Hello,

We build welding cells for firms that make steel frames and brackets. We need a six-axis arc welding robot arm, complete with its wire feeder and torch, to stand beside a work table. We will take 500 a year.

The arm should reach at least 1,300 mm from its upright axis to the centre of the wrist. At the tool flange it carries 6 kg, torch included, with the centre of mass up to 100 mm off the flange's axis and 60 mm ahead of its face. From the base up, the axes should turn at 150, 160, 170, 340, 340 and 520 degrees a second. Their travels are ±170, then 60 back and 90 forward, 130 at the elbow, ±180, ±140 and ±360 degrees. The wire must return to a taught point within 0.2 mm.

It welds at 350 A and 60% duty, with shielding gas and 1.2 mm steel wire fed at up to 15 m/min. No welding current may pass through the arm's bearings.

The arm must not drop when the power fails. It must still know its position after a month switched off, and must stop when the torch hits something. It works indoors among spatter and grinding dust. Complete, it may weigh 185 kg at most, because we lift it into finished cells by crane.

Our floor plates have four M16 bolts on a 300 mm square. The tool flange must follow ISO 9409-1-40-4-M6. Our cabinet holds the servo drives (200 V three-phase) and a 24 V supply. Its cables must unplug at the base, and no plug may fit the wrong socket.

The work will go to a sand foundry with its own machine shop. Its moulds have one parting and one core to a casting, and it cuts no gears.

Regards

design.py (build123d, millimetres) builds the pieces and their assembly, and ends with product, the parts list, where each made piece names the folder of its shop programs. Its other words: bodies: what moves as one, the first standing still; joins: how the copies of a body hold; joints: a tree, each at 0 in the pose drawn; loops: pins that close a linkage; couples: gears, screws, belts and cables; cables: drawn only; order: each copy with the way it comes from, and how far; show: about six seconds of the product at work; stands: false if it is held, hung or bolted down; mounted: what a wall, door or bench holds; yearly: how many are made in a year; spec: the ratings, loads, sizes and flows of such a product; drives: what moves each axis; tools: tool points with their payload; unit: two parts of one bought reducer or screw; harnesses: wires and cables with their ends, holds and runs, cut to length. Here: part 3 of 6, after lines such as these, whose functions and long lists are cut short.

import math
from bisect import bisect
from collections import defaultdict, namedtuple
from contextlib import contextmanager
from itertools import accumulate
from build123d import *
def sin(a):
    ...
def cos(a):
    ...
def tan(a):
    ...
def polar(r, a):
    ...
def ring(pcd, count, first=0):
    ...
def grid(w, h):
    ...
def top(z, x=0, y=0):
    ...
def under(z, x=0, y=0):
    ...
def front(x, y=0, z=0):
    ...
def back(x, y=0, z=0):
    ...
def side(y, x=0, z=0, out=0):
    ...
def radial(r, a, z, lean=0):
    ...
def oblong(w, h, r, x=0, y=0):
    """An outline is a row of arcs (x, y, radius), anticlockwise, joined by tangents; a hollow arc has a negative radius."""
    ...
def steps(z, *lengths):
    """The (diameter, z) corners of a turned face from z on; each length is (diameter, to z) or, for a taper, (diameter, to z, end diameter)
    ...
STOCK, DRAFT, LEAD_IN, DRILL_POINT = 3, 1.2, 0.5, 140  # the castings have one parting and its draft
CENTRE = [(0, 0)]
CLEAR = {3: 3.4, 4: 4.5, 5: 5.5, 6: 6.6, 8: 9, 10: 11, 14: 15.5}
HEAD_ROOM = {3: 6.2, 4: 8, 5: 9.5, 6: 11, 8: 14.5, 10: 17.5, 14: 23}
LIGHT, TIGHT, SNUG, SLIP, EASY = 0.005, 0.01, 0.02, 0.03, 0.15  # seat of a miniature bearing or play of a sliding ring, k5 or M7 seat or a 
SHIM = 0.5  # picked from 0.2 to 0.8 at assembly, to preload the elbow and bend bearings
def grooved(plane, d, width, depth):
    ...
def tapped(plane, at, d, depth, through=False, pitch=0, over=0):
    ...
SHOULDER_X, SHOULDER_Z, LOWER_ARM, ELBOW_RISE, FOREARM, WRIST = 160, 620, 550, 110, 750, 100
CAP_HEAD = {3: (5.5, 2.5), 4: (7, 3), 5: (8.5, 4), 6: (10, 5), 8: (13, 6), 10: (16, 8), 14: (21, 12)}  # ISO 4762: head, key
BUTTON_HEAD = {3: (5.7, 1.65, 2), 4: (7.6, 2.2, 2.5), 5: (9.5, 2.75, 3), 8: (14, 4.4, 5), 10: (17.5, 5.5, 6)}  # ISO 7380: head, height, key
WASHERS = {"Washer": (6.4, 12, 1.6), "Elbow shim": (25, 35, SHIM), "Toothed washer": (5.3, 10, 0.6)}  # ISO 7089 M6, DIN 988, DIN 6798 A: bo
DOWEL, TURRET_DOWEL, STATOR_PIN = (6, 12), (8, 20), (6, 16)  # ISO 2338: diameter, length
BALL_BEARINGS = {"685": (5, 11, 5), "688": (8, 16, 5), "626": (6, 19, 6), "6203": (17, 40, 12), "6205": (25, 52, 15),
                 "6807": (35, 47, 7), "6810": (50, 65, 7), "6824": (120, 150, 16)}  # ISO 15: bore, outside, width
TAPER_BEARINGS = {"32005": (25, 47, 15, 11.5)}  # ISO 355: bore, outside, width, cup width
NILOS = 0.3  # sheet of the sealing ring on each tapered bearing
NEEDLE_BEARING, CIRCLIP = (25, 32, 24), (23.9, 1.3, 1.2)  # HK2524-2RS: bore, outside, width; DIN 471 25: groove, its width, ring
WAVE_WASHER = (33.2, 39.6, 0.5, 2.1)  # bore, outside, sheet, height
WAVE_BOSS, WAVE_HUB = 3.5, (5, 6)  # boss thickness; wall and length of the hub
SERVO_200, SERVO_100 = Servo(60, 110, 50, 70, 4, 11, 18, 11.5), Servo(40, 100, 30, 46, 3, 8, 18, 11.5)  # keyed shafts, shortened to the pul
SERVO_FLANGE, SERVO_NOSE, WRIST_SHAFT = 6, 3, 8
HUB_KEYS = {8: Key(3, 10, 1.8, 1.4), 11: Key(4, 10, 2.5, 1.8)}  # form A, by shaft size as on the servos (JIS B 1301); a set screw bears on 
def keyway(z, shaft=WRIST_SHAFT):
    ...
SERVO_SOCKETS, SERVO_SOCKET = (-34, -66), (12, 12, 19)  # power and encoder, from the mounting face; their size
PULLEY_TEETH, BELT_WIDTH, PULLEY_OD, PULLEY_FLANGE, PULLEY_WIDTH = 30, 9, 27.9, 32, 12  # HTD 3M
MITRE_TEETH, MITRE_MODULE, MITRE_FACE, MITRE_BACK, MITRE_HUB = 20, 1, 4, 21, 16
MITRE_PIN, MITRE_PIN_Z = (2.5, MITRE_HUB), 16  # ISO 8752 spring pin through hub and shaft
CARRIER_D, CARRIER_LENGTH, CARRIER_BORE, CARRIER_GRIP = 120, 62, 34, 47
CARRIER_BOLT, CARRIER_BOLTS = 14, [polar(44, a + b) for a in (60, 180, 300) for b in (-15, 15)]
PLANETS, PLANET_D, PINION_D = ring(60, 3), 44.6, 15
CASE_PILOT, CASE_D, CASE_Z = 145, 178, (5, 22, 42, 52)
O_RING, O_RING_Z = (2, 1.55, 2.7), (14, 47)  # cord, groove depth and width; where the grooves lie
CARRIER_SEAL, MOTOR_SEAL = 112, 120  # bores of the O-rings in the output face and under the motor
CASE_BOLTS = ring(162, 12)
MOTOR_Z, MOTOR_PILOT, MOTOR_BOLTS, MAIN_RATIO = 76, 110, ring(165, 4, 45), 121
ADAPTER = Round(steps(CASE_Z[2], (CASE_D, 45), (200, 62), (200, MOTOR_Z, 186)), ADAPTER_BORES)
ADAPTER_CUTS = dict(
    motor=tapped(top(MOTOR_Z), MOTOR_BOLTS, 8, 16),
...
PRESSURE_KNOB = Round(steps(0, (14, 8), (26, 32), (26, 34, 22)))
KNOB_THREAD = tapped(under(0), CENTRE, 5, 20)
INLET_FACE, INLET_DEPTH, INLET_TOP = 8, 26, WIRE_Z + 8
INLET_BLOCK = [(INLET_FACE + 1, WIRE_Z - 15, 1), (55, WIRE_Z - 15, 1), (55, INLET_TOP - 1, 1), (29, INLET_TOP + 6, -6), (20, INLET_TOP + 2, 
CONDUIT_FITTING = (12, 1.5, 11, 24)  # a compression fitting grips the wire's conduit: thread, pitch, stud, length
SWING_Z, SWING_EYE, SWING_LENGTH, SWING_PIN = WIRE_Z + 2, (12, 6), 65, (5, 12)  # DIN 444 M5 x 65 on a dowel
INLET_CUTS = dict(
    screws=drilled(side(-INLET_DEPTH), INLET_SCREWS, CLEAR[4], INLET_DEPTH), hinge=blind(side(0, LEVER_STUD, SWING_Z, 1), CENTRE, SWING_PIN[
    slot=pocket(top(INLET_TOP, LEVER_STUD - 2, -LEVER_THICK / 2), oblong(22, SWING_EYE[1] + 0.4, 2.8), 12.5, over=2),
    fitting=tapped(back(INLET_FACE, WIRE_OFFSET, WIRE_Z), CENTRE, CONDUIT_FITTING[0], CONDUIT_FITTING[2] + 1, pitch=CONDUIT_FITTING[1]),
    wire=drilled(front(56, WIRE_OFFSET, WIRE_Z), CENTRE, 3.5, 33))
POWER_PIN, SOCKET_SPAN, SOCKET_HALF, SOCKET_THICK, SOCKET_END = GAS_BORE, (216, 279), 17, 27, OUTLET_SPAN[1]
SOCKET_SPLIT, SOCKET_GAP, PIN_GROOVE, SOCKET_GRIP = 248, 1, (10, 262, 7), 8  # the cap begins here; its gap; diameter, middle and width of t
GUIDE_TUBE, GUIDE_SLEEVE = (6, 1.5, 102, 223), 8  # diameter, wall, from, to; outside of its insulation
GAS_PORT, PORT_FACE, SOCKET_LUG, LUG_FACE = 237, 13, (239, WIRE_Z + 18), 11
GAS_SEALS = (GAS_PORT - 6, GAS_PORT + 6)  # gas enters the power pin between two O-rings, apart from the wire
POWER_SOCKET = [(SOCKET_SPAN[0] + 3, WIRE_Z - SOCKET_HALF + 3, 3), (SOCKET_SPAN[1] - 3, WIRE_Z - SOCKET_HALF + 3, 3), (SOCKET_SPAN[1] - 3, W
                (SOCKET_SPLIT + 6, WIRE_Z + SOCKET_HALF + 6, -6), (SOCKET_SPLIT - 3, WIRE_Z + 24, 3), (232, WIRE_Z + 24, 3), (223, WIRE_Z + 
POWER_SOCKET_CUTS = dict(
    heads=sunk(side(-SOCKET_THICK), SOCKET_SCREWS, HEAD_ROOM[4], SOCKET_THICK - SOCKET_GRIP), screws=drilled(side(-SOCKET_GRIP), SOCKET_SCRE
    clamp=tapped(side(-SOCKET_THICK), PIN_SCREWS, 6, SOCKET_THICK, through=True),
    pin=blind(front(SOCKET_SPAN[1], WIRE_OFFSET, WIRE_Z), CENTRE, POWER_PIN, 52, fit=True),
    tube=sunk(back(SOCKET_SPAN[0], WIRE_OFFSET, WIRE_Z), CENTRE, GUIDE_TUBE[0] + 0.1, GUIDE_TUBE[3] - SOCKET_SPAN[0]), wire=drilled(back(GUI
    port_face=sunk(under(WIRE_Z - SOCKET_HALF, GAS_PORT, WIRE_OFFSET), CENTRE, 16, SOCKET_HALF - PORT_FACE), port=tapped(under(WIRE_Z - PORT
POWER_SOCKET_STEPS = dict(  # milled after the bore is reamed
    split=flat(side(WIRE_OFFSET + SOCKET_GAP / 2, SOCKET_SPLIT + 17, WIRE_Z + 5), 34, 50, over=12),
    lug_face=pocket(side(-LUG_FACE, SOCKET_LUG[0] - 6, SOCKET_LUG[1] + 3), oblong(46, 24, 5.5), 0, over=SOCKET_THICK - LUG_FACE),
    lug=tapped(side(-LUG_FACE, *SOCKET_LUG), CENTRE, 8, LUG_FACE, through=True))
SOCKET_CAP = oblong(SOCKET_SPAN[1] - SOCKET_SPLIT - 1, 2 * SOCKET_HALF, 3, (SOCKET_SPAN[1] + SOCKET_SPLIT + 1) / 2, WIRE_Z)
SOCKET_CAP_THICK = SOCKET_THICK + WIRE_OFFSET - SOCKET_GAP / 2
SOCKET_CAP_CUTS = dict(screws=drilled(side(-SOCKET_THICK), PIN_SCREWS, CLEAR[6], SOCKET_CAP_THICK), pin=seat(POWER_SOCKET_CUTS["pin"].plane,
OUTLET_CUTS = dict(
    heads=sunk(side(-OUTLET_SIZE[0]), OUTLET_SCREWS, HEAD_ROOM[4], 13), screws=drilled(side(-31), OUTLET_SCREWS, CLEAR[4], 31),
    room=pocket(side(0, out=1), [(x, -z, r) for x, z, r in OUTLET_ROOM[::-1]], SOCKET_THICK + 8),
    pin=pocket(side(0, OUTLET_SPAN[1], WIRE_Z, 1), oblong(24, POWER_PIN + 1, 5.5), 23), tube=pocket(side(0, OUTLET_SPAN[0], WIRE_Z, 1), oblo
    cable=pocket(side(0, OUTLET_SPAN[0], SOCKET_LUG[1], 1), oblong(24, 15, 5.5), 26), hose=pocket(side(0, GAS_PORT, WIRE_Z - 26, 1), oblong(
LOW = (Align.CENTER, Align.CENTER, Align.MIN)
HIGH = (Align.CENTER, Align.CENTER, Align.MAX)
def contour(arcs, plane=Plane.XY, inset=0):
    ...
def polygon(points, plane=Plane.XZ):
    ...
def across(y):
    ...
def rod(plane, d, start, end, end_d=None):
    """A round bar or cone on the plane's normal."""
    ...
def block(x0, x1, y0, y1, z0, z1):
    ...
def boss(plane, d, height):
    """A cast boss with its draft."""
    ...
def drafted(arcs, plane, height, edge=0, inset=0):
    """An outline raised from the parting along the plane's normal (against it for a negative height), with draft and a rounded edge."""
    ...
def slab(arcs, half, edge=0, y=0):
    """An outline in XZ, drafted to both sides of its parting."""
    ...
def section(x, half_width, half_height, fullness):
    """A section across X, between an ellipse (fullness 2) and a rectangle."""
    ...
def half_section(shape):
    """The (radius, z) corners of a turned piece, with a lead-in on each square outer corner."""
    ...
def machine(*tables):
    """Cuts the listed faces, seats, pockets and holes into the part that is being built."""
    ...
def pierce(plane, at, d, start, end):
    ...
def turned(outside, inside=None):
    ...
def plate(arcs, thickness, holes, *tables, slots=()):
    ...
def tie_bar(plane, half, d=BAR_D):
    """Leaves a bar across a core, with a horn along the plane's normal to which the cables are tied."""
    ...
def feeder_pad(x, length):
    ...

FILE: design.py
def elbow_housing_form():
    with BuildPart() as form:
        add(rod(front(0), 2 * TUBE_R, TRAY_END - 5, TUBE_END + 8))
        add(slab(LUG, LUG_HALF + 0.5, 3))
        fillet(form.edges().filter_by(lambda edge: -45 < edge.center().X < 100 and all(abs(math.hypot((edge @ t).Y, (edge @ t).Z) - TUBE_R) < 0.01 and (edge @ t).Z < -40 for t in (0, 0.5, 1))), LUG_BLEND)
        add([boss(side(s * 20, 0, -ELBOW_RISE), 76, LUG_HALF + STOCK - 20) for s in (-1, 1)])
        add(slab(TAIL, TAIL_OUT + 1, 3))
        add(feeder_pad(FEEDER_PADS[0], 42))
    return form.part

def elbow_housing_core():
    axis, inside = front(0), 2 * (TUBE_R - TUBE_WALL)
    with BuildPart() as core:
        add([block(-200, -64, -80, 80, TRAY_TOP + 2, 90), block(-64, TUBE_SEAM, -80, 80, TRAY_TOP - 1, 90), block(-200, TRAY_END, -80, 80, -72, 90)])
        add(rod(axis, inside, -200, TUBE_SEAM).cut(block(-160, -64, 38, 70, -70, 0), block(-160, -64, -70, -38, -70, 0)))
        add(rod(axis, 82, GEAR_FACE - STOCK, TUBE_SEAM + 1), mode=Mode.SUBTRACT)
        revolve(polygon([(-70, 0), (-70, 18), (-16, 18), (-14, 33), (22, 33), (22, inside / 2 - 3), (25, inside / 2), (198, inside / 2), (212, 45), (233, 45), (233, 57), (TUBE_END + STOCK, 57),
                         (TUBE_END + STOCK, 75), (290, 75), (290, 0)]), Axis.X)
        extrude(polygon([(-38, -52), (-38, -100), (-70, -100), (-70, -175), (70, -175), (70, -104), (38, -104), (38, -76), (56, -56), (56, -30), (10, -30), (10, -52)]), LUG_SLOT, both=True)
        add(block(-200, -45, -LUG_IN - 3, LUG_IN + 3, -175, -40).cut(rod(axis, 2 * TUBE_R - 0.4, -210, 0), *(rod(side(0, *TAIL_PIN, s), 42, LUG_IN - 2, 30) for s in (-1, 1))))
        tie_bar(under(HOUSING_BARS[0][1], HOUSING_BARS[0][0]), 20)
        add(rod(side(0, *HOUSING_BARS[1], 1), BAR_D, -64, 64), mode=Mode.SUBTRACT)
    return core.part


def make_elbow_housing():
    with BuildPart() as housing:
        add(elbow_housing_form())
        add(elbow_housing_core(), mode=Mode.SUBTRACT)
        machine(HOUSING_CUTS, HOUSING_JIG)
    return housing.part


def tail_cover_form():
    with BuildPart() as form:
        add(rod(front(0), 2 * TUBE_R, TAIL_END, TUBE_SEAM + 4))
        fillet(form.edges().sort_by(Axis.X)[0], TAIL_COVER_EDGE)
        for s in (-1, 1):
            split(bisect_by=Plane((TAIL_END + 0.2, 0, 0), z_dir=(-cos(DRAFT), s * sin(DRAFT), 0)), keep=Keep.BOTTOM)
        add(feeder_pad(FEEDER_PADS[1], 28))
    return form.part


def tail_cover_core():
    with BuildPart() as core:
        add(rod(front(0), 2 * (TUBE_R - TAIL_COVER_WALL), TAIL_END + TAIL_COVER_WALL + 1, 50))
        fillet(core.edges().sort_by(Axis.X)[0], TAIL_COVER_EDGE - TAIL_COVER_WALL)
        for x, y in TRAY_SCREWS:
            extrude(contour(oblong(16, 36, 7, x, y + math.copysign(11, y)), top(TRAY_TOP - 10)), 30, dir=(0, 0, 1), mode=Mode.SUBTRACT)
        add([block(TRAY_END - 1, 50, -80, 80, -95, TRAY_TOP - 2), block(TUBE_SEAM - 1, 50, -80, 80, -95, 80)])
    return core.part


def make_tail_cover():
    with BuildPart() as cover:
        add(tail_cover_form())
        add(tail_cover_core(), mode=Mode.SUBTRACT)
        machine(TAIL_COVER_CUTS, TAIL_COVER_JIG)
    return cover.part


def forearm_form():
    with BuildPart() as form:
        add(Solid.make_loft([section(*row) for row in FOREARM_ROWS]))
        add(slab(FOREARM_SIDE, FOREARM_FACE + 2.5, 2))
    return form.part


def forearm_core():
    axis, wrist = front(0), side(0, FOREARM, 0, 1)
    with BuildPart() as core:
        extrude(contour(oblong(260, 2 * FORK_GAP, 24, CROTCH + 130)), 85, both=True)
        add([rod(side(0, FOREARM, 0, s), 2 * FORK_BOSS_R - 3, FORK_BOSS - 2, FORK_GAP + 1, 2 * FORK_BOSS_R + 22) for s in (-1, 1)], mode=Mode.SUBTRACT)
        add(rod(wrist, CARTRIDGE_D - 2 * STOCK, -85, 85))
        loft([contour(oblong(w, h, r), front(x)) for x, w, h, r in FOREARM_HOLLOW], ruled=True)
        add([rod(axis, 77, 240, 270), rod(axis, 86, 268, 345), rod(axis, 150, 215, ROLL_FLANGE_FACE - STOCK)])
        for cut in (FOREARM_CUTS[name] for name in ("cover-1", "cover1", "plate-1", "plate1", "earth")):  # bosses behind the threads
            spots = [p for p in cut.at if cut.plane.from_local_coords(p).X < FOREARM]
            pierce(cut.plane, spots, 13, PLATE_Y - 8 - abs(cut.plane.origin.Y), 0)
        for x, size in MOTOR_WINDOWS.items():
            extrude(contour(oblong(*size, 5, x), Plane.XZ), 85, both=True)
        tie_bar(front(FOREARM_BAR[0], 0, FOREARM_BAR[1]), 45)
    return core.part


def make_forearm():
    with BuildPart() as forearm:
        add(forearm_form())
        add(forearm_core(), mode=Mode.SUBTRACT)
        machine(FOREARM_CUTS)
    return forearm.part


def side_cover_form():
    return drafted(COVER_SIDE, across(2), COVER_DEPTH + 2, COVER_EDGE)


def side_cover_core():
    with BuildPart() as core:
        add(drafted(COVER_SIDE, across(2), COVER_DEPTH + 2 - COVER_WALL, COVER_EDGE - COVER_WALL, COVER_WALL))
        add([rod(side(2, x, z, -1), 9, 0, COVER_DEPTH, 11) if x > FOREARM else drafted(oblong(12, 24, 5.5, x, z + math.copysign(6, z)), across(-COVER_DEPTH), -COVER_DEPTH - 3)
             for x, z in COVER_SCREWS], mode=Mode.SUBTRACT)
        add(drafted(COVER_SIDE, across(2), -25, inset=COVER_WALL - 1))
    return core.part


def make_side_cover():
    with BuildPart() as cover:
        add(side_cover_form())
        add(side_cover_core(), mode=Mode.SUBTRACT)
        machine(COVER_CUTS)
    return cover.part


def wrist_body_form():
    with BuildPart() as form:
        add(Solid.make_loft([Wire([Edge.make_ellipse(x, y, top(z))]) for x, y, z in WRIST_NECK]))
        add([boss(side(0, out=s), 2 * WRIST_R, WRIST_HALF + 2) for s in (-1, 1)])
    return form.part


def wrist_body_core():
    with BuildPart() as core:
        add(rod(side(0, out=1), 56, -10, 15))
        fillet(core.edges().filter_by(GeomType.CIRCLE), 5)
        add([rod(Plane.XY, 19, 0, 50), rod(Plane.XY, 42, 46, 60), rod(Plane.XY, 52, QUILL_SEAT + STOCK, 80), rod(Plane.XY, 96, WRIST_FACE + 2, 105)])
    return core.part


def make_wrist_body():
    with BuildPart() as wrist:
        add(wrist_body_form())
        add(wrist_body_core(), mode=Mode.SUBTRACT)
        machine(WRIST_CUTS)
    return wrist.part


def motor_case_form():
    reach, width = MOTOR_RIB
    with BuildPart() as form:
        add(drafted(oblong(MOTOR_SQUARE, MOTOR_SQUARE, 25), top(MOTOR_FLANGE), -MOTOR_FLANGE - 2))
        add(boss(under(0), MOTOR_PILOT + 6, 6))
        add(boss(top(MOTOR_FLANGE), 2 * MOTOR_R - 1, MOTOR_SPLIT + 2 - MOTOR_FLANGE))
        rib = drafted(oblong(26, width, 4.5, reach - 13), top(MOTOR_FLANGE), MOTOR_SPLIT - MOTOR_FLANGE - 3, 2)
        add([Rot(0, 0, a) * rib for a in MOTOR_RIB_ANGLES])
        label_pad = drafted(oblong(14, 40, 4, LABEL_PAD - 7), top(MOTOR_FLANGE), 56, 1.5)
        add([Rot(0, 0, a) * label_pad for a in (0, 180)])
    return form.part


def motor_case_core():
    with BuildPart() as core:
        revolve(polygon([(0, -30), (14, -30), (14, 23), (33, 23), (37, 11), (51, 11), (54.5, 15), (54.5, 125), (0, 125)]), Axis.Z)
    return core.part


def make_motor_case():
    with BuildPart() as case:
        add(motor_case_form())
        add(motor_case_core(), mode=Mode.SUBTRACT)
        machine(MOTOR_CASE_CUTS)
    return case.part


def brake_case_form():
    (reach, width), parting, height = MOTOR_FIN, top(MOTOR_SPLIT - 2), MOTOR_END - MOTOR_SPLIT + 4
    with BuildPart() as form:
        add(boss(parting, 2 * MOTOR_R, height))
        add(boss(under(MOTOR_SPLIT - 2), STATOR_D + 6, MOTOR_SPLIT - REAR_BEARING_Z))
        fin = drafted(oblong(14, width, 2.8, reach - 7), parting, height)
        add([Rot(0, 0, a) * fin for a in MOTOR_FIN_ANGLES])
        add(drafted(oblong(TERMINAL_BOX[0] + 2, 50, 8, y=25 - TERMINAL_BOX[1]), parting, height))
    return form.part


def brake_case_core():
    with BuildPart() as core:
        add(rod(Plane.XY, 2 * BRAKE_ROOM, BRAKE_Z + 2, MOTOR_END + 30))
        extrude(contour(oblong(30, 50, 4, y=31 - TERMINAL_BOX[1]), top(BRAKE_Z + 2)), MOTOR_END + 28 - BRAKE_Z, dir=(0, 0, 1))
        add(rod(Plane.XY, 28, 60, 110))
    return core.part


def make_brake_case():
    with BuildPart() as case:
        add(brake_case_form())
        add(brake_case_core(), mode=Mode.SUBTRACT)
        machine(BRAKE_CASE_CUTS, MOTOR_SOCKET_CUTS, BRAKE_CASE_JIG)
    return case.part


# ---------------------------------------------------------------- turned pieces

def make_motor_adapter():
    with BuildPart() as adapter:
        revolve(polygon(half_section(ADAPTER)), Axis.Z)
        machine(ADAPTER_CUTS, ADAPTER_JIG)
    return adapter.part


def make_waist_plate():
    with BuildPart() as disc:
        revolve(polygon(half_section(WAIST_PLATE)), Axis.Z)
        machine(WAIST_PLATE_CUTS, WAIST_PLATE_JIG)
    return disc.part


def make_motor_shaft():
    with BuildPart() as shaft:
        revolve(polygon(half_section(MOTOR_SHAFT)), Axis.Z)
        machine(MOTOR_SHAFT_CUTS, dict(end=MOTOR_SHAFT_THREAD))
    return shaft.part


def make_encoder_cap():
    with BuildPart() as cap:
        revolve(polygon(half_section(ENCODER_CAP)), Axis.Z)
        machine(ENCODER_CAP_CUTS)
    return cap.part


def make_crank_hub():
    with BuildPart() as hub:
        revolve(polygon(half_section(CRANK_HUB)), Axis.Z)
        machine(CRANK_HUB_CUTS)
    return hub.part


def make_rod_spacer():
    with BuildPart() as spacer:
        revolve(polygon(half_section(ROD_SPACER)), Axis.Z)
    return spacer.part


def make_elbow_trunnion():
    with BuildPart() as trunnion:
        revolve(polygon(half_section(TRUNNION)), Axis.Z)
        machine(TRUNNION_CUTS)
    return trunnion.part


def make_elbow_cap():
    with BuildPart() as cap:
        revolve(polygon(half_section(ELBOW_CAP)), Axis.Z)
        machine(ELBOW_CAP_CUTS)
    return cap.part


def make_roll_motor_plate():
    with BuildPart() as disc:
        revolve(polygon(half_section(ROLL_MOTOR_PLATE)), Axis.Z)
        machine(ROLL_MOTOR_PLATE_CUTS, ROLL_MOTOR_PLATE_JIG)
    return disc.part


def make_roll_shaft():
    with BuildPart() as shaft:
        revolve(polygon(half_section(ROLL_SHAFT)), Axis.Z)
        machine(ROLL_SHAFT_CUTS, ROLL_SHAFT_JIG)
    return shaft.part


def make_bend_housing():
    with BuildPart() as housing:
        revolve(polygon(half_section(BEND_HOUSING)), Axis.Z)
        machine(BEND_HOUSING_CUTS)
    return housing.part


def make_bend_retainer():
    with BuildPart() as retainer:
        revolve(polygon(half_section(BEND_RETAINER)), Axis.Z)
        machine(BEND_RETAINER_CUTS)
    return retainer.part


def make_bend_shaft():
    with BuildPart() as shaft:
        revolve(polygon(half_section(BEND_SHAFT)), Axis.Z)
        machine(BEND_SHAFT_CUTS)
    return shaft.part


def make_wrist_trunnion():
    with BuildPart() as trunnion:
        revolve(polygon(half_section(WRIST_TRUNNION)), Axis.Z)
        machine(WRIST_TRUNNION_CUTS)
    return trunnion.part


def make_bearing_cap():
    with BuildPart() as cap:
        revolve(polygon(half_section(BEARING_CAP)), Axis.Z)
        machine(CARTRIDGE_CUTS)
    return cap.part


def make_twist_shaft():
    with BuildPart() as shaft:
        revolve(polygon(half_section(TWIST_SHAFT)), Axis.Z)
        groove(*TWIST_RELIEF)
        machine(TWIST_SHAFT_CUTS)
    return shaft.part


def make_bearing_spacer():
    with BuildPart() as spacer:
        revolve(polygon(half_section(BEARING_SPACER)), Axis.Z)
    return spacer.part


def make_twist_quill():
    with BuildPart() as quill:
        revolve(polygon(half_section(TWIST_QUILL)), Axis.Z)
        machine(TWIST_QUILL_CUTS)
    return quill.part


def make_wrist_ring():
    with BuildPart() as housing:
        revolve(polygon(half_section(WRIST_RING)), Axis.Z)
        machine(WRIST_RING_CUTS, WRIST_RING_JIG)
    return housing.part


def make_tool_flange():
    with BuildPart() as flange:
        revolve(polygon(half_section(TOOL_FLANGE)), Axis.Z)
        machine(TOOL_FLANGE_CUTS)
    return flange.part


def make_tip_holder():
    with BuildPart() as holder:
        revolve(polygon(half_section(TIP_HOLDER)), Axis.Z)
        machine(TIP_HOLDER_JIG, dict(tip=TIP_THREAD))
    return holder.part


def make_contact_tip():
    with BuildPart() as tip:
        revolve(polygon(half_section(CONTACT_TIP)), Axis.Z)
        groove(*TIP_UNDERCUT)
        machine(CONTACT_TIP_CUTS)
    return tip.part


def make_body_insulator():
    with BuildPart() as sleeve:
        revolve(polygon(half_section(BODY_INSULATOR)), Axis.Z)
    return sleeve.part


def make_torch_conductor():
    with BuildPart() as conductor:
        revolve(polygon(half_section(TORCH_CONDUCTOR)), Axis.Z)
        machine(CONDUCTOR_CUTS, dict(cable=CABLE_TAP))
    return conductor.part


def make_thrust_bush():
    with BuildPart() as bush:
        revolve(polygon(half_section(THRUST_BUSH)), Axis.Z)
    return bush.part


def make_neck_nut():
    with BuildPart() as nut:
        revolve(polygon(half_section(NECK_NUT)), Axis.Z)
        machine(NECK_NUT_JIG, dict(body=NECK_NUT_TAP))
    return nut.part


def make_nozzle():
    with BuildPart() as nozzle:
        revolve(polygon(half_section(NOZZLE)), Axis.Z)
        machine(dict(bush=NOZZLE_TAP))
    return nozzle.part


def make_pivot_bush():
    with BuildPart() as bush:
        revolve(polygon(half_section(PIVOT_BUSH)), Axis.Z)
    return bush.part


def make_stop_pin():
    with BuildPart() as pin:
        revolve(polygon(half_section(STOP_PIN)), Axis.Z)
    return pin.part


def make_roller_pin():
    with BuildPart() as pin:
        revolve(polygon(half_section(ROLLER_PIN)), Axis.Z)
    return pin.part


def make_pressure_knob():
    with BuildPart() as knob:
        revolve(polygon(half_section(PRESSURE_KNOB)), Axis.Z)
        machine(dict(stud=KNOB_THREAD))
    return knob.part


def make_roll_flange():
    with BuildPart() as flange:
        revolve(polygon(half_section(ROLL_FLANGE)), Axis.Z)
        machine(ROLL_FLANGE_CUTS)
    return flange.part


def groove(d, start, end):
    revolve(polygon([(d / 2, start), (d, start), (d, end), (d / 2, end)]), Axis.Z, mode=Mode.SUBTRACT)


def make_rod_pin():
    with BuildPart() as pin:
        revolve(polygon(half_section(ROD_PIN)), Axis.Z)
        groove(*ROD_PIN_GROOVE)
    return pin.part


def make_tail_pin():
    with BuildPart() as pin:
        revolve(polygon(half_section(TAIL_PIN_SHAPE)), Axis.Z)
        groove(*TAIL_PIN_GROOVE)
    return pin.part


def make_torch_body():
    with BuildPart() as body:
        revolve(polygon(half_section(TORCH_BODY)), Axis.Z)
        groove(*TORCH_WAIST)
        machine(TORCH_BODY_JIG)
    return body.part


def make_neck_ferrule():
    with BuildPart() as ferrule:
        revolve(polygon(half_section(NECK_FERRULE)), Axis.Z)
        groove(*FERRULE_GROOVE)
        machine(FERRULE_JIG)
    return ferrule.part

def make_feed_roll():
    with BuildPart() as roll:
        revolve(polygon(half_section(FEED_ROLL)), Axis.Z)
        revolve(polygon([*FEED_VEE, (FEED_ROLL_D, 0)]), Axis.Z, mode=Mode.SUBTRACT)
        machine(FEED_ROLL_JIG)
    return roll.part


# ---------------------------------------------------------------- tube

def make_guide_tube():
    d, wall, start, end = GUIDE_TUBE
    with BuildPart() as tube:
        with BuildSketch(top(start)):
            Circle(d / 2)
            Circle(d / 2 - wall, mode=Mode.SUBTRACT)
        extrude(amount=end - start)
    return tube.part


def along_neck(bore, outside, start, end):
    """A tube on the neck's centre line, from z = start in the torch to z = end at the tip."""
    reach = TORCH_X / sin(NECK_ANGLE) + end
    with BuildPart() as tube:
        with BuildLine(Plane.XZ) as path:
            FilletPolyline((TORCH_X, start), (TORCH_X, NECK_KNEE), (TORCH_X - reach * sin(NECK_ANGLE), NECK_KNEE + reach * cos(NECK_ANGLE)), radius=NECK_RADIUS)
        with BuildSketch(top(start, TORCH_X)):
            Circle(outside / 2)
            Circle(bore / 2, mode=Mode.SUBTRACT)
        sweep(path=path.line)
    return tube.part


def make_torch_neck():
    return along_neck(NECK_D - 2 * NECK_WALL, NECK_D, NECK_TOP, -NECK_END)


# ---------------------------------------------------------------- sheet

def rolled_plate(size, thickness, radius, screws, hole):
    """A plate rolled about Y to the drum; its size is measured on its inner face."""
    half = math.degrees(size[0] / 2 / radius)
    with BuildPart() as cover:
        strip = polygon([(radius, -size[1] / 2), (radius + thickness, -size[1] / 2), (radius + thickness, size[1] / 2), (radius, size[1] / 2)], Plane(Pos(0, 0, -radius) * Rot(0, -90 - half, 0)))
        revolve(strip, Axis((0, 0, -radius), (0, 1, 0)), 2 * half)
        for along, up in screws:
            pierce(Plane(Pos(0, up, -radius) * Rot(0, math.degrees(along / radius), 0)), CENTRE, hole, radius - 1, radius + thickness + 1)
    return cover.part


def make_hatch():
    return rolled_plate(HATCH_SIZE, HATCH_THICK, drum_r(HATCH_Z), HATCH_SCREWS, CLEAR[5])


def make_type_plate():
    return rolled_plate(TYPE_PLATE_SIZE, TYPE_PLATE_THICK, drum_r(TYPE_PLATE_AT[1]), TYPE_PLATE_SCREWS, CLEAR[3])


def make_dust_ring():
    r, thickness, low, height = DUST_RING
    with BuildPart() as band:
        revolve(polygon([(r - thickness, low), (r, low), (r, low + height), (r - thickness, low + height)], Plane.XZ.rotated((0, 0, DUST_RING_ARC[0]))), Axis.Z, DUST_RING_ARC[1])
        machine(DUST_RING_JIG)
    return band.part


def make_connector_plate():
    return plate(oblong(*PLATE_SIZE, 6), PLATE_THICK, CONNECTOR_PLATE_HOLES, CONNECTOR_PLATE_JIG)


def make_wrist_shim():
    with BuildPart() as shim:
        with BuildSketch():
            Circle(WRIST_SHIM[1] / 2)
            Circle(WRIST_SHIM[0] / 2, mode=Mode.SUBTRACT)
        extrude(amount=SHIM)
    return shim.part


def make_name_plate():
    return plate(oblong(*NAME_PLATE[:2], 1.5), NAME_PLATE[2], [])


def make_lead_box_lid():
    return plate(oblong(*LEAD_LID[:2], 5), LEAD_LID[2], [(LEAD_LID_SCREWS, CLEAR[6])])


def make_well_lid():
    return plate(WELL_LID, WELL_LID_THICK, [(WELL_SCREWS, CLEAR[5])])


def make_battery_door():
    return plate(oblong(*DOOR_SIZE, 6), PLATE_THICK, [(DOOR_SCREWS, CLEAR[5])], DOOR_JIG)


def make_motor_end_plate():
    return plate(END_PLATE_OUTLINE, END_PLATE, END_PLATE_HOLES, END_PLATE_CUTS)


def servo_plate(servo, size, screws):
    """Outline, pilot hole, tapped holes and the slots by which the belt is tightened."""
    return (oblong(*size, 4), [(CENTRE, servo.pilot + 0.4)], dict(servo=tapped(under(0), ring(servo.pcd, 4, 45), servo.screw, FOREARM_FACE - PLATE_Y, through=True)),
            [oblong(CLEAR[4] + 3, CLEAR[4], CLEAR[4] / 2, x, y) for x, y in screws])


def make_bend_motor_plate():
    outline, holes, taps, slots = servo_plate(SERVO_200, *BEND_PLATE)
    return plate(outline, FOREARM_FACE - PLATE_Y, holes, taps, slots=slots)


def make_twist_motor_plate():
    outline, holes, taps, slots = servo_plate(SERVO_100, *TWIST_PLATE)
    return plate(outline, FOREARM_FACE - PLATE_Y, holes, taps, slots=slots)


def make_feeder_rail():
    return plate(RAIL, RAIL_THICK, [(RAIL_SCREWS, CLEAR[6])], RAIL_EDGES, RAIL_CUTS)


def bent_strip(plane, first, second, angle, thickness):
    """The section of one bend, of inner radius 1 x thickness; both legs are measured from where their inner faces would meet."""
    mid = Vector(thickness / 2 * tan(angle / 2), -thickness / 2)
    with BuildSketch(plane) as sketch:
        with BuildLine():
            FilletPolyline((-first, mid.Y), mid, mid + Vector(*polar(second + mid.X, angle)), radius=1.5 * thickness)
        trace(line_width=thickness)
    return sketch.sketch


def make_feeder_bracket():
    with BuildPart() as bracket:
        extrude(bent_strip(Plane.XZ, FEEDER_FOOT, FEEDER_LEG, FEEDER_TILT, FEEDER_BRACKET_THICK), FEEDER_WIDTH / 2, both=True)
        pierce(Plane.XY, FOOT_SCREWS, CLEAR[6], -FEEDER_BRACKET_THICK, 0)
        machine(FEEDER_BRACKET_JIG)
    return bracket.part


def make_cable_stay():
    with BuildPart() as stay:
        extrude(bent_strip(Plane.XZ, STAY_FOOT, STAY_DROP, STAY_ANGLE, STAY_THICK), STAY_WIDTH / 2, both=True)
        corners = stay.edges().filter_by(lambda edge: abs(edge.length - STAY_THICK) < 0.01).sort_by(Axis.X)
        fillet(corners[:2] + corners[-2:], STAY_CORNER)
        pierce(Plane.XY, [*STAY_SCREWS, STAY_TIE], CLEAR[6], -STAY_THICK, 0)
        machine(STAY_JIG)
    return stay.part


def make_feeder_frame():
    wall = FEED_PLATE_Y + FRAME_THICK
    with BuildPart() as frame:
        extrude(bent_strip(Plane((FRAME_SPAN[0], wall, FRAME_THICK), (0, -1, 0), (-1, 0, 0)), FEEDER_WIDTH - FRAME_THICK, FRAME_HEIGHT - FRAME_THICK, 90, FRAME_THICK), FRAME_SPAN[1] - FRAME_SPAN[0], dir=(1, 0, 0))
        for at, d in FRAME_BASE_HOLES:
            pierce(Plane.XY, at, d, 0, FRAME_THICK)
        for at, d in FRAME_WALL_HOLES:
            pierce(across(wall), at, d, 0, FRAME_THICK)
        extrude(contour(FRAME_SLOT, across(wall)), FRAME_THICK, dir=(0, -1, 0), mode=Mode.SUBTRACT)
    return frame.part


def make_battery_board():
    return plate(oblong(*BOARD_SIZE, 2), BOARD_THICK, [(BOARD_SCREWS, 3.2), ([(s * 23.24, y - s * 6) for y in CELL_ROWS for s in (-1, 1)], 2.64)])


# ---------------------------------------------------------------- milled from solid

def make_stop_dog():
    with BuildPart() as dog:
        extrude(contour(DOG, Plane.YZ), DOG_WIDTH / 2, both=True)
        machine(DOG_CUTS)
    return dog.part


def make_torch_arm():
    return plate(TORCH_ARM, TORCH_ARM_THICK, [], TORCH_ARM_CUTS)


def make_torch_bracket():
    with BuildPart() as bracket:
        extrude(contour(TORCH_BRACKET, Plane.XZ), BRACKET_WIDTH / 2, both=True)
        machine(TORCH_BRACKET_CUTS)
    return bracket.part


def make_torch_clamp():
    with BuildPart() as clamp:
        add(block(CLAMP_BACK - TORCH_X, -0.5, -CLAMP_SIZE[0] / 2, CLAMP_SIZE[0] / 2, -CLAMP_SIZE[1] / 2, CLAMP_SIZE[1] / 2))
        machine(CLAMP_BORE, CLAMP_CUTS, CLAMP_JIG)
    return clamp.part


def make_clamp_cap():
    with BuildPart() as cap:
        extrude(contour(CLAMP_CAP), CLAMP_SIZE[1] / 2, both=True)
        machine(CLAMP_BORE, CLAMP_CAP_CUTS)
    return cap.part


def make_feed_plate():
    with BuildPart() as board:
        extrude(contour(FEED_PLATE, Plane.XZ), FEED_PLATE_THICK, dir=(0, -1, 0))
        machine(FEED_PLATE_CUTS)
    return board.part


def make_pressure_lever():
    with BuildPart() as lever:
        extrude(contour(LEVER, Plane.XZ), LEVER_THICK, dir=(0, -1, 0))
        machine(LEVER_CUTS, LEVER_FORK)
    return lever.part


def make_inlet_block():
    with BuildPart() as inlet:
        extrude(contour(INLET_BLOCK, Plane.XZ), INLET_DEPTH, dir=(0, -1, 0))
        machine(INLET_CUTS)
    return inlet.part


def make_power_socket():
    with BuildPart() as socket:
        extrude(contour(POWER_SOCKET, Plane.XZ), SOCKET_THICK, dir=(0, -1, 0))
        machine(POWER_SOCKET_CUTS, POWER_SOCKET_STEPS)
    return socket.part


def make_socket_cap():
    with BuildPart() as cap:
        extrude(contour(SOCKET_CAP, across(-SOCKET_THICK)), SOCKET_CAP_THICK, dir=(0, 1, 0))
        machine(SOCKET_CAP_CUTS)
    return cap.part


def make_outlet_block():
    with BuildPart() as outlet:
        extrude(contour(OUTLET, Plane.XZ), OUTLET_SIZE[0], dir=(0, -1, 0))
        machine(OUTLET_CUTS)
    return outlet.part


# ---------------------------------------------------------------- bought parts

def hexagon(across_flats, start, end, mode=Mode.ADD):
    extrude(polygon(ring(across_flats / cos(30), 6), top(start)), end - start, dir=(0, 0, 1), mode=mode)


def shank(d, length):
    return [(0, -length), (0.4 * d, -length), (d / 2, 0.1 * d - length), (d / 2, 0)]


def make_screw(d, length):
    head, key = CAP_HEAD[d]
    with BuildPart() as screw:
        revolve(polygon([*shank(d, length), (head / 2, 0), (head / 2, 0.9 * d), (0.45 * head, d), (0, d)]), Axis.Z)
        hexagon(key, 0.45 * d, d, Mode.SUBTRACT)
    return screw.part


def make_button_screw(d, length):
    head, height, key = BUTTON_HEAD[d]
    with BuildPart() as screw:
        with BuildSketch(Plane.XZ):
            with BuildLine():
                Polyline((0.6 * key, height), (0, height), *shank(d, length), (head / 2, 0), (head / 2, 0.15 * height))
                RadiusArc((head / 2, 0.15 * height), (0.6 * key, height), -0.6 * head)
            make_face()
        revolve(axis=Axis.Z)
        hexagon(key, 0.4 * height, height, Mode.SUBTRACT)
    return screw.part


def make_set_screw(d, length):
    with BuildPart() as screw:
        revolve(polygon([*shank(d, length), (0, 0)]), Axis.Z)
        hexagon(d / 2, -d / 2, 0, Mode.SUBTRACT)
    return screw.part


def make_nut(d, across_flats, height):
    with BuildPart() as nut:
        hexagon(across_flats, 0, height)
        pierce(Plane.XY, CENTRE, d, 0, height)
    return nut.part


def make_lock_nut():
    with BuildPart() as nut:  # ISO 7040 M6
        hexagon(10, 0, 5.2)
        add(rod(Plane.XY, 9.4, 5.2, 7, 8))
        pierce(Plane.XY, CENTRE, 6, 0, 7)
    return nut.part


def make_circlip():
    (groove_d, _, thickness), lug = CIRCLIP, 4.4
    with BuildPart() as clip:
        with BuildSketch():
            with Locations((0, 0.6)):
                Circle(groove_d / 2 + 2.4)
            with Locations((0, -groove_d / 2)):
                Rectangle(12.2, 2 * lug)
            Circle(groove_d / 2 + lug, mode=Mode.INTERSECT)
            Circle(groove_d / 2, mode=Mode.SUBTRACT)
            with Locations((0, -groove_d / 2 - 1.8)):
                Rectangle(4.2, 2 * lug, mode=Mode.SUBTRACT)
                with GridLocations(8.2, 0, 2, 1):
                    Circle(1, mode=Mode.SUBTRACT)
        extrude(amount=thickness)
    return clip.part


def make_wave_washer():
    bore, outside, sheet, height = WAVE_WASHER
    edges = [Edge.make_spline([(*polar(d / 2, a), (height - sheet) * (1 + cos(3 * a)) / 2) for a in range(0, 360, 10)], periodic=True) for d in (bore, outside)]
    return Solid.extrude(Face.make_surface_from_curves(*edges), (0, 0, sheet))


def make_toothed_washer():
    bore, outside, thickness = WASHERS["Toothed washer"]
    with BuildPart() as washer:
        add(make_washer(bore, outside, thickness))
        with PolarLocations(outside / 2, 11):
            Box(2.4, 0.6, thickness, align=LOW, mode=Mode.SUBTRACT)
    return washer.part


def make_washer(bore, outside, thickness):
    with BuildPart() as washer:
        Cylinder(outside / 2, thickness, align=LOW)
        pierce(Plane.XY, CENTRE, bore, 0, thickness)
    return washer.part


def make_key(width, length):
    return plate(oblong(width, length, width / 2), width, [])


def hub_keyway(bore, start, end):
    key = HUB_KEYS[bore]
    add(block(0, bore / 2 + key.in_hub, -key.width / 2, key.width / 2, start, end), mode=Mode.SUBTRACT)


def make_spring_pin(d, length):
    with BuildPart() as pin:
        add(turned(steps(-length / 2, (d, length / 2)), steps(-length / 2, (0.6 * d, length / 2))))
        add(block(-0.1, 0.1, 0, d, -length, length), mode=Mode.SUBTRACT)
    return pin.part


def make_standoff():
    with BuildPart() as post:
        hexagon(5.5, 0, STANDOFF)
        Cylinder(1.5, PLATE_THICK, align=HIGH)
        pierce(Plane.XY, CENTRE, 3, 3, STANDOFF)
    return post.part


def make_bearing_ring(name, inner):
    # the balls are a torus that stays with the inner ring
    bore, od, width = BALL_BEARINGS[name]
    wall, mid = (od - bore) / 2, (od + bore) / 4
    ball = min(0.3 * wall, 0.33 * width)
    with BuildPart() as race:
        with BuildSketch(Plane.XZ) as half:
            with Locations((bore / 2 if inner else od / 2 - 0.3 * wall, 0)):
                Rectangle(0.3 * wall, width, align=Align.MIN)
            chamfer(half.vertices().group_by(Axis.X)[0 if inner else -1], 0.2)
            if not inner:  # seals
                with Locations((mid + 0.03 * wall, 0.07 * width), (mid + 0.03 * wall, 0.93 * width)):
                    Rectangle(0.4 * wall, 0.06 * width)
            with Locations((mid, width / 2)):
                Circle(ball if inner else ball + 0.02, mode=Mode.ADD if inner else Mode.SUBTRACT)
        revolve(axis=Axis.Z)
    return race.part


def make_taper_ring(name, inner):
    # the cup's back lies on z = 0; the rollers are one cone
    bore, od, width, cup = TAPER_BEARINGS[name]
    r, wall = od / 2, (od - bore) / 2
    small, large = r - 0.36 * wall, r - 0.13 * wall
    with BuildPart() as race:
        if inner:
            revolve(polygon([(bore / 2, 0.7), (small + (large - small) * 0.7 / cup - 0.03, 0.7), (large - 0.03, cup), (r - 0.5 * wall, cup + 1), (r - 0.5 * wall, width), (bore / 2, width)]), Axis.Z)
        else:
            revolve(polygon([(small, 0), (r - 0.5, 0), (r, 0.5), (r, cup), (large, cup)]), Axis.Z)
    return race.part


def make_sealing_ring():
    bore, od, width, cup = TAPER_BEARINGS["32005"]
    lip = od / 2 - 0.4
    with BuildPart() as shield:  # clamped on the cone, its lip runs on the cup
        revolve(polygon([(bore / 2 + 0.05, 0), (lip - NILOS, 0), (lip - NILOS, cup - width + 0.05), (lip, cup - width + 0.05), (lip, NILOS), (bore / 2 + 0.05, NILOS)]), Axis.Z)
    return shield.part


def make_needle_ring(inner):
    # the needles are one sleeve
    bore, od, width = NEEDLE_BEARING
    half = width / 2
    if inner:
        return turned(steps(3 - half, (od - 2.04, half - 3)), steps(3 - half, (bore - TIGHT, half - 3)))
    return turned(steps(-half, (od, half)), steps(-half, (bore + 0.1, 2.95 - half), (od - 2, half - 2.95), (bore + 0.1, half)))


def make_crossed_outer(size):
    r, mid, vee = size.race / 2, size.width / 2, size.width / 4
    with BuildPart() as race:
        revolve(polygon([(r + 0.4, 0), (size.od / 2, 0), (size.od / 2, size.width - 0.6), (size.od / 2 - 0.6, size.width), (r + 0.4, size.width), (r + 0.4, mid + vee - 0.37), (r + vee + 0.03, mid),
                         (r + 0.4, mid - vee + 0.37)]), Axis.Z)
        for z in (0.8, size.width - 0.8):  # lip seals
            revolve(polygon([(r + 0.35 + u, z + v) for u, v in grid(0.6, 0.8)]), Axis.Z)
        with Locations((0, 0, size.width)), PolarLocations(size.outer_pcd / 2, size.count):
            CounterBoreHole(CLEAR[size.screw] / 2, HEAD_ROOM[size.screw] / 2, size.screw + 0.5)
    return race.part


def make_crossed_inner(size, is_tapped):
    r, mid, vee = size.race / 2, size.width / 2, size.width / 4
    with BuildPart() as race:
        revolve(polygon([(size.bore / 2, 0), (r, 0), (r, mid - vee), (r + vee, mid), (r, mid + vee), (r, size.width), (size.bore / 2, size.width)]), Axis.Z)
        pierce(Plane.XY, ring(size.inner_pcd, size.count), size.screw if is_tapped else CLEAR[size.screw], 0, size.width)
        if not is_tapped:
            pierce(Plane.XY, ring(size.inner_pcd, size.count), HEAD_ROOM[size.screw], 0, size.screw + 0.5)
    return race.part


def make_shaft_seal():
    with BuildPart() as seal:  # DIN 3760 A 25 x 40 x 7
        revolve(polygon([(13.5, 0), (20, 0), (20, 6.5), (19.5, 7), (18.3, 7), (18.3, 1.8), (15, 1.8), (15, 6), (13.2, 6), (12.5, 5), (13.5, 2.5)]), Axis.Z)
    return seal.part


def make_lip_seal(bore, outside, width):
    r, rim = bore / 2, outside / 2
    with BuildPart() as seal:  # its back lies on z = 0, and its lip looks toward the grease
        revolve(polygon([(r + 0.3, 0), (rim, 0), (rim, width - 0.3), (rim - 0.3, width), (rim - 0.7, width), (rim - 0.7, 0.9), (r + 0.9, 0.9), (r + 0.6, width - 0.6), (r, width - 0.9)]), Axis.Z)
    return seal.part


def make_o_ring(bore, cord=O_RING[0]):
    with BuildPart() as seal:
        Torus((bore + cord) / 2, cord / 2)
    return seal.part


def make_reducer_case():
    a, b, c, d = CASE_Z
    with BuildPart() as case:
        add(turned(steps(a, (CASE_PILOT - SLIP, b), (CASE_D, c), (CASE_PILOT - SLIP, d)), steps(a, (CARRIER_D + 0.1, 11.95), (132.1, 46.05), (CARRIER_D + 0.1, d))))
        for z in O_RING_Z:
            revolve(polygon([(CASE_PILOT / 2 + u, z + v) for u, v in grid(2 * O_RING[1], O_RING[2])]), Axis.Z, mode=Mode.SUBTRACT)
        pierce(Plane.XY, CASE_BOLTS, CLEAR[8], b, c)
    return case.part


def make_reducer_carrier():
    with BuildPart() as carrier:
        add(turned(steps(0, (CARRIER_D, 12), (132, 46), (CARRIER_D, CARRIER_LENGTH)), steps(0, (CARRIER_BORE, CARRIER_LENGTH))))
        machine(dict(seal=grooved(under(0), CARRIER_SEAL + O_RING[0], O_RING[2], O_RING[1])))
        pierce(Plane.XY, PLANETS, PLANET_D + 2, 0, 17)
        add([Pos(p) * turned(steps(4, (14, 7), (PLANET_D, 15), (18, 18))) for p in PLANETS])
        with Locations([(x, y, CARRIER_LENGTH) for x, y in CARRIER_BOLTS]):
            CounterBoreHole(CLEAR[CARRIER_BOLT] / 2, HEAD_ROOM[CARRIER_BOLT] / 2, CARRIER_LENGTH - CARRIER_GRIP)
    return carrier.part


def make_input_gear():
    with BuildPart() as gear:
        add(turned(steps(6, (PINION_D, 22), (22, 36), (31, 70)), steps(6, (5.5, 44), (19, 70))))
        add(block(0, 12.3, -3, 3, 44, 70), mode=Mode.SUBTRACT)
    return gear.part


def make_stator():
    with BuildPart() as stack:
        add(turned(steps(0, (STATOR_D, STACK)), steps(0, (STATOR_BORE, STACK))))
        with PolarLocations(STATOR_BORE / 2, 12):
            Box(5, 2.5, STACK, align=LOW, mode=Mode.SUBTRACT)
        with Locations((0, -STATOR_D / 2)):
            Box(STATOR_PIN[0] + 0.1, 2 * STATOR_KEYWAY, STACK, align=LOW, mode=Mode.SUBTRACT)
    return stack.part


def make_end_winding():
    with BuildPart() as coils:
        with BuildSketch(Plane.XZ) as half:
            with Locations((STATOR_BORE / 2 + 3, 0)):
                Rectangle(13, END_TURNS, align=Align.MIN)
            fillet(half.vertices().group_by(Axis.Y)[-1], 3)
        revolve(axis=Axis.Z)
    return coils.part

def make_rotor():
    with BuildPart() as rotor:
        add(turned(steps(0, (STATOR_BORE - 1.2, STACK)), steps(0, (ROTOR_BORE, STACK))))
        with PolarLocations(STATOR_BORE / 2, 8):
            Box(8, 3, STACK, align=LOW, mode=Mode.SUBTRACT)
    return rotor.part


def make_brake_body():
    with BuildPart() as brake:
        add([turned(steps(0, (BRAKE_D, 1.5)), steps(0, (30, 1.5))), turned(steps(7.5, (BRAKE_D, 13), (BRAKE_D - 3, 13.5), (BRAKE_D, BRAKE_LENGTH)), steps(7.5, (28, BRAKE_LENGTH)))])
        add([rod(top(0, *p), 8, 1.5, 7.5) for p in BRAKE_SCREWS])
        with Locations([(x, y, BRAKE_LENGTH) for x, y in BRAKE_SCREWS]):
            CounterBoreHole(CLEAR[4] / 2, HEAD_ROOM[4] / 2, 5)
    return brake.part


def make_brake_disc():
    with BuildPart() as disc:
        add(turned(steps(1.52, (60, 7.48), (24, 20)), steps(1.52, (14, 20))))
        add(block(0, 9.3, -2.5, 2.5, 1, 20), mode=Mode.SUBTRACT)
    return disc.part


def make_encoder_body():
    with BuildPart() as encoder:
        add(turned(steps(12, (ENCODER_D, ENCODER_LENGTH)), steps(12, (15.1, 17.95), (31, 20.05), (15.1, 24))))
        add([block(-27, 27, -5, 5, 0, 3), block(-17, 17, -5, 5, 3, 12), block(-6, 6, -28, -16, 22, ENCODER_LENGTH - 1)])
        pierce(Plane.XY, CENTRE, 24, 0, 12)
        pierce(Plane.XY, ENCODER_SCREWS, CLEAR[3], 0, 3)
    return encoder.part


def make_encoder_disc():
    with BuildPart() as disc:
        add(turned(steps(2, (15, 18), (30, 20), (15, 23)), steps(2, (8, 23))))
        pierce(side(0, z=7, out=1), CENTRE, 3, 0, 8)
    return disc.part


def make_circular_spline(size):
    with BuildPart() as spline:  # the fine teeth are drawn smooth
        add(turned(steps(0, (size.od, size.width)), steps(0, (size.teeth_d + 0.1, size.width))))
        pierce(Plane.XY, ring(size.pcd, size.count), 3.5, 0, size.width)
    return spline.part


def make_flexspline(size):
    r, low, b = size.teeth_d / 2 - 0.15, -size.cup, size.boss / 2
    with BuildPart() as cup:
        revolve(polygon([(size.boss_bore / 2, low), (b, low), (b, low + 0.3), (r - 2, low + 0.3), (r, low + 2.3), (r, size.width), (r - 0.7, size.width), (r - 0.7, low + 2.6), (r - 2.3, low + 1),
                         (b, low + 1), (b, low + WAVE_BOSS), (size.boss_bore / 2, low + WAVE_BOSS)]), Axis.Z)
        pierce(Plane.XY, ring(size.boss_pcd, size.boss_count), size.boss_screw + 0.5, low, low + WAVE_BOSS)
    return cup.part


def make_wave_generator(size):
    hub, length, height = size.shaft + 2 * WAVE_HUB[0], WAVE_HUB[1], size.width - 0.5
    with BuildPart() as plug:
        add(turned(steps(-length, (hub, 0), (size.teeth_d - 1.9, height)), steps(-length, (size.shaft, height))))
        revolve(polygon([(0.41 * size.teeth_d + u, height + v) for u, v in grid(2.4, 3)]), Axis.Z, mode=Mode.SUBTRACT)
        hub_keyway(size.shaft, -length, height)
        pierce(front(0, z=-length / 2), CENTRE, 3, size.shaft / 2 + HUB_KEYS[size.shaft].in_hub, hub / 2)
    return plug.part


def make_servo_body(size):
    half, (w, h, length) = size.square / 2, SERVO_SOCKET
    with BuildPart() as servo:
        extrude(contour(oblong(size.square, size.square, 3)), size.length - 24, dir=(0, 0, -1))
        extrude(contour(oblong(size.square - 2, size.square - 2, 8)), size.length, dir=(0, 0, -1))
        for x, y in ring(size.pcd, 4, 45):
            extrude(contour(oblong(12 + 2 * size.screw, 12 + 2 * size.screw, size.screw, x + math.copysign(5.7, x), y + math.copysign(5.7, y)), top(-SERVO_FLANGE)), size.length, dir=(0, 0, -1), mode=Mode.SUBTRACT)
        add([rod(Plane.XY, size.pilot, 0, SERVO_NOSE), *(block(-w / 2, w / 2, half - 2, half + h, z - length / 2, z + length / 2) for z in SERVO_SOCKETS)])
        pierce(Plane.XY, ring(size.pcd, 4, 45), CLEAR[size.screw], -SERVO_FLANGE, 0)
        pierce(Plane.XY, CENTRE, size.shaft_d + 0.06, -70, 3)
        pierce(Plane.XY, CENTRE, half + 1, -50.05, -13.95)
    return servo.part


def make_servo_shaft(size):
    with BuildPart() as shaft:
        add(turned(steps(-68, (size.shaft_d - TIGHT, -50), (size.square / 2, -14), (size.shaft_d - TIGHT, size.shaft))))
        machine(dict(key=keyway(size.key_z, size.shaft_d)))
    return shaft.part


def make_pulley(bore):
    with BuildPart() as pulley:
        with BuildSketch(top(1)):
            Circle(PULLEY_OD / 2)
            with PolarLocations(PULLEY_OD / 2 - 0.3, PULLEY_TEETH):
                Circle(0.95, mode=Mode.SUBTRACT)
        extrude(amount=PULLEY_WIDTH - 2)
        add([rod(Plane.XY, PULLEY_FLANGE, z, z + 1) for z in (0, PULLEY_WIDTH - 1)])
        pierce(Plane.XY, CENTRE, bore, 0, PULLEY_WIDTH)
        hub_keyway(bore, 0, PULLEY_WIDTH)
        pierce(front(0, z=PULLEY_WIDTH / 2), CENTRE, 3, bore / 2 + HUB_KEYS[bore].in_hub, PULLEY_OD)
    return pulley.part


def make_belt(centres):
    loop = [(0, 0, PULLEY_OD / 2), (centres, 0, PULLEY_OD / 2)]
    with BuildPart() as belt:  # drawn to the root of its teeth
        extrude(contour(loop, inset=-1.3), BELT_WIDTH / 2, both=True)
        extrude(contour(loop), BELT_WIDTH / 2, both=True, mode=Mode.SUBTRACT)
    return belt.part


def make_mitre_gear():
    """The cone's apex is the origin; the teeth are laid out on the back cone."""
    r, m = MITRE_TEETH * MITRE_MODULE / 2, MITRE_MODULE
    flank, toe = [(-1.25, 0.93), (-0.5, 0.86), (0, 0.72), (0.5, 0.54), (1, 0.29)], 1 - MITRE_FACE * sin(45) / r
    heel = []
    for k in range(MITRE_TEETH):
        for rise, half in [(h, -w) for h, w in flank] + flank[::-1]:
            reach = r + rise * m * cos(45)
            heel.append(Vector(*polar(reach, 360 * k / MITRE_TEETH + math.degrees(half * m / reach)), r - rise * m * sin(45)))
    with BuildPart() as gear:
        add(Solid.make_loft([Wire.make_polygon([p * (z / p.Z) for p in heel]) for z in (0.6 * r, 1.15 * r)], ruled=True))
        revolve(polygon([(0, toe * (r + 1.2)), (toe * (r - 1.2), toe * (r + 1.2)), (toe * (r + 1), toe * (r - 1)), (r + 1, r - 1), (r - 1.3, r + 1.3), (0, r + 1.3)]), Axis.Z, mode=Mode.INTERSECT)
        add(rod(Plane.XY, MITRE_HUB, r + 1, MITRE_BACK - 0.5))
        add(rod(Plane.XY, 10.4, r + 1, MITRE_BACK))
        pierce(Plane.XY, CENTRE, WRIST_SHAFT, 0, MITRE_BACK)
        pierce(front(0, z=MITRE_PIN_Z), CENTRE, MITRE_PIN[0], -MITRE_HUB, MITRE_HUB)
    return gear.part


def make_p_clip(d):
    reach, mid = clip_reach(d), d / 2 + 2.5
    with BuildPart() as clip:  # the screw stands at the origin, the bundle runs along y
        add([block(-7, reach, -7.5, 7.5, 0, 2), rod(side(0, reach, mid + 0.1, 1), d + 5, -7.5, 7.5)])
        pierce(side(0, reach, mid, 1), CENTRE, d, -8, 8)
        pierce(Plane.XY, CENTRE, 6.4, 0, 2)
    return clip.part


def make_receptacle(shell):
    with BuildPart() as socket:
        extrude(contour(oblong(shell.flange, shell.flange, 4)), 3, dir=(0, 0, 1))
        add(turned(steps(-18, (shell.barrel, 1), (shell.thread, 22))))
        pierce(Plane.XY, CENTRE, shell.barrel - 2, 8, 22)
        pierce(Plane.XY, grid(shell.holes, shell.holes), CLEAR[shell.screw], 0, 3)
    return socket.part


def make_plug(shell):
    d, clamp = shell.nut, 86
    with BuildPart() as plug:  # coupling nut, end bell, cable clamp and rubber bushing
        add(turned(steps(9, (d, 18), (d - 3, 23), (d, 34), (d - 8, 44), (d - 3, 56), (d - 7, 70), (d - 7, 76, d - 14), (d - 14, clamp + 9), (shell.size - 2, PLUG_LENGTH)), steps(9, (shell.thread, 22))))
        add(block(-d / 2, d / 2, -6, 6, clamp - 6, clamp + 6))
        add([rod(side(0, s * (d / 2 - 4.5), clamp, 1), 7, -8, 10) for s in (-1, 1)])
    return plug.part


def make_panel_socket(thread, flange, depth, nose):
    return turned(steps(-depth, (thread, 0), (flange, 4), (nose, 14)))


def make_elbow_plug(nose):
    with BuildPart() as plug:
        add(turned(steps(6, (nose + 6, 18), (nose + 3, 38)), steps(6, (nose, 14))))
        add(rod(front(0, z=27), nose, 0, ELBOW_PLUG_REACH))
    return plug.part


def make_grommet(hole, bore, wall):
    return turned(steps(-wall - 2, (hole + 3, -wall), (hole, 0), (hole + 6, 3)), steps(-wall - 2, (bore, 3)))


def make_fitting(thread, across_flats, length, depth):
    with BuildPart() as fitting:
        add(turned(steps(-depth, (thread, 1), (0.8 * across_flats, length))))
        hexagon(across_flats, 0, length / 3)
        pierce(Plane.XY, CENTRE, 0.4 * thread, -depth, length)
    return fitting.part


def make_conduit_fitting():
    thread, _, stud, length = CONDUIT_FITTING
    with BuildPart() as fitting:  # body, olive and nut as one
        add(turned(steps(-stud, (thread, 0), (14, length))))
        for start, end in ((0, 6), (10, length - 2)):
            hexagon(17, start, end)
        pierce(Plane.XY, CENTRE, 3.5, -stud, length)
        pierce(Plane.XY, CENTRE, CONDUIT_D, 6, length)
    return fitting.part


def make_buffer(d, height, thread, stud):
    return turned(steps(-stud, (thread, 0), (d, height)))


def make_collision_sensor():
    with BuildPart() as sensor:
        add(turned(steps(WRIST - 5, (25 - SLIP, WRIST), (SENSOR_D - 6, 104), (SENSOR_D, 130), (SENSOR_D - 8, 132), (SENSOR_D - 2, SENSOR_END))))
        add(rod(SENSOR_LEAD, 10, 30, 44))
        with Locations([(x, y, SENSOR_END) for x, y in TOOL_BOLTS]):
            CounterBoreHole(CLEAR[6] / 2, HEAD_ROOM[6] / 2, SENSOR_END - WRIST - 8)
        pierce(Plane.XY, SENSOR_SCREWS, 5, SENSOR_END - 12, SENSOR_END)
        pierce(Plane.XY, TOOL_FLANGE_CUTS["dowel"].at, 6.05, WRIST, WRIST + 7)
    return sensor.part


def make_torch_boot():
    nose, (bore, liner) = GAS_BORE - SLIP, LINER
    with BuildPart() as boot:  # the cable's own liner stands out of it, up to the neck's
        add(turned(steps(GUARD_TOP, (GUARD_D, 78), (30, 82), (30, 105, BOOT_D), (BOOT_D, 122), (BOOT_D, 170, 42), (42, BODY_TOP - 0.5, 34), (19, CABLE_SEAT), (12.6, CABLE_SEAT + 2), (14, 212),
                         (nose, CABLE_SEAL - 1), (GAS_SEAL[0], CABLE_SEAL + 1), (nose, 225)), steps(30, (7.5, 225))))
        add(rod(Plane.XY, liner, 20, LINER_SEAT + 5))
        pierce(Plane.XY, CENTRE, bore, GUARD_TOP, FERRULE_TOP)
        pierce(Plane.XY, ring(7.2, 2), 2.4, GUARD_TOP, 34)
        pierce(side(0, z=100, out=1), CENTRE, 7, 15, 25)
        add(side(15, z=100).location * make_button_screw(3, 6))
    return boot.part


def make_neck_liner():
    (bore, outside), (head, flats) = LINER, LINER_HEAD
    with BuildPart() as nipple:  # the gas passes its flats
        add(turned(steps(LINER_SEAT, (head, FERRULE_TOP - 0.1)), steps(LINER_SEAT, (6, LINER_SEAT + 2, outside + 0.2), (outside + 0.2, LINER_SEAT + 5), (3.4, LINER_SEAT + 7, bore), (bore, FERRULE_TOP - 0.1))))
        add(block(-head, head, -flats / 2, flats / 2, LINER_SEAT, FERRULE_TOP), mode=Mode.INTERSECT)
    return along_neck(bore, outside, FERRULE_TOP - 0.1, TIP_BACK).fuse(Pos(TORCH_X, 0) * nipple.part)  # the spiral is drawn as a tube


def make_nozzle_bush():
    return turned(steps(-NECK_END, (22, -72), (16.6, -70), (18, BUSH_END)), steps(-NECK_END, (NECK_D + 0.4, -78), (12.4, -75), (12, BUSH_END)))


def make_gas_diffuser():
    with BuildPart() as diffuser:
        add(turned(steps(BUSH_END, (16.8, -46.1), (13.6, -25)), steps(BUSH_END, (10.2, -48), (11.6, -33), (10.2, TIP_SEAT + 0.5), (8.3, -25))))
        for a in range(0, 180, 45):
            pierce(radial(0, a, -41), CENTRE, 2, -8, 8)
    return diffuser.part


def make_lead_coupling():
    start, end = COUPLING_Z
    return turned(steps(start, (9, start + 4, COUPLING_D), (COUPLING_D, start + 34), (COUPLING_D - 2, start + 36), (COUPLING_D, end - 8), (COUPLING_D, end, 9)))


def make_cable_tie(first, second):
    loop = [(0, 0, first / 2), ((first + second) / 2, 0, second / 2)]
    with BuildPart() as tie:
        extrude(contour(loop, inset=-1.2), 2.4, both=True)
        add(Rot(0, 0, 120) * block(first / 2, first / 2 + 5, -4, 4, -3.7, 3.7))
        extrude(contour(loop), 4, both=True, mode=Mode.SUBTRACT)
    return tie.part


def make_torch_plug():
    pin, (a, b), (waist, middle, width) = POWER_PIN - SLIP, GAS_SEALS, PIN_GROOVE
    with BuildPart() as plug:
        add(turned(steps(a - 3, (pin, a - 1), (GAS_SEAL[0], a + 1), (pin, a + 3), (10, b - 3), (pin, b - 1), (GAS_SEAL[0], b + 1), (pin, SOCKET_END), (28, 296), (32, 312), (32, 326, 24)), steps(a - 3, (2, 326))))
        groove(waist, middle - width / 2, middle + width / 2)
        pierce(Plane.XY, [(-2.9, 0)], 2.4, GAS_PORT, 326)
        pierce(back(-1.6, z=GAS_PORT), CENTRE, 3, 0, 5)
    return plug.part


def make_feed_motor():
    wall, (x, z) = FEED_PLATE_Y + FRAME_THICK, FEED_MOTOR_AT
    with BuildPart() as motor:
        extrude(contour([(ROLL_X - 12, FEED_AXIS[1] - 4, 30), (x, z, 40)], across(wall)), 26, dir=(0, 1, 0))
        add(side(wall, x, z, 1).location * turned(steps(4, (92, 14, 108), (108, 38), (108, 50, 84), (62, 84), (62, 88, 54))))
        pierce(across(wall), FEED_MOTOR_SCREWS, 5, -12, 0)
        pierce(across(wall), [FEED_AXIS], 10.06, -22, 0)
        pierce(across(wall), [FEED_AXIS], 37, -16.05, -7.95)
    return motor.part


def make_feed_shaft():
    with BuildPart() as shaft:
        add(turned(steps(-49, (10 - TIGHT, -45), (36, -37), (10 - TIGHT, 15))))
        add(block(4.5, 6, -5, 5, 4, 15), mode=Mode.SUBTRACT)
    return shaft.part


def make_gas_valve():
    with BuildPart() as valve:
        add([block(-12, 12, -15, 15, 0, 20), block(-14, 14, -14, 14, 22, 52), rod(Plane.XY, 12, 0, 57), rod(front(0, z=11), 12, -22, 22)])
        pierce(Plane.XY, [(0, -10), (0, 10)], 4, 0, 8)
    return valve.part


def make_swing_bolt():
    eye, width = SWING_EYE
    with BuildPart() as bolt:
        add([rod(side(0, out=1), eye, -width / 2, width / 2), turned(steps(4, (5, SWING_LENGTH)))])
        pierce(side(0, out=1), CENTRE, SWING_PIN[0] + SLIP, -width, width)
    return bolt.part


def make_pressure_spring():
    outside, wire, fitted, _ = SPRING
    with BuildPart() as spring:  # the room that its coils take
        Cylinder(outside / 2, fitted, align=LOW)
        Cylinder(outside / 2 - wire, fitted, align=LOW, mode=Mode.SUBTRACT)
    return spring.part
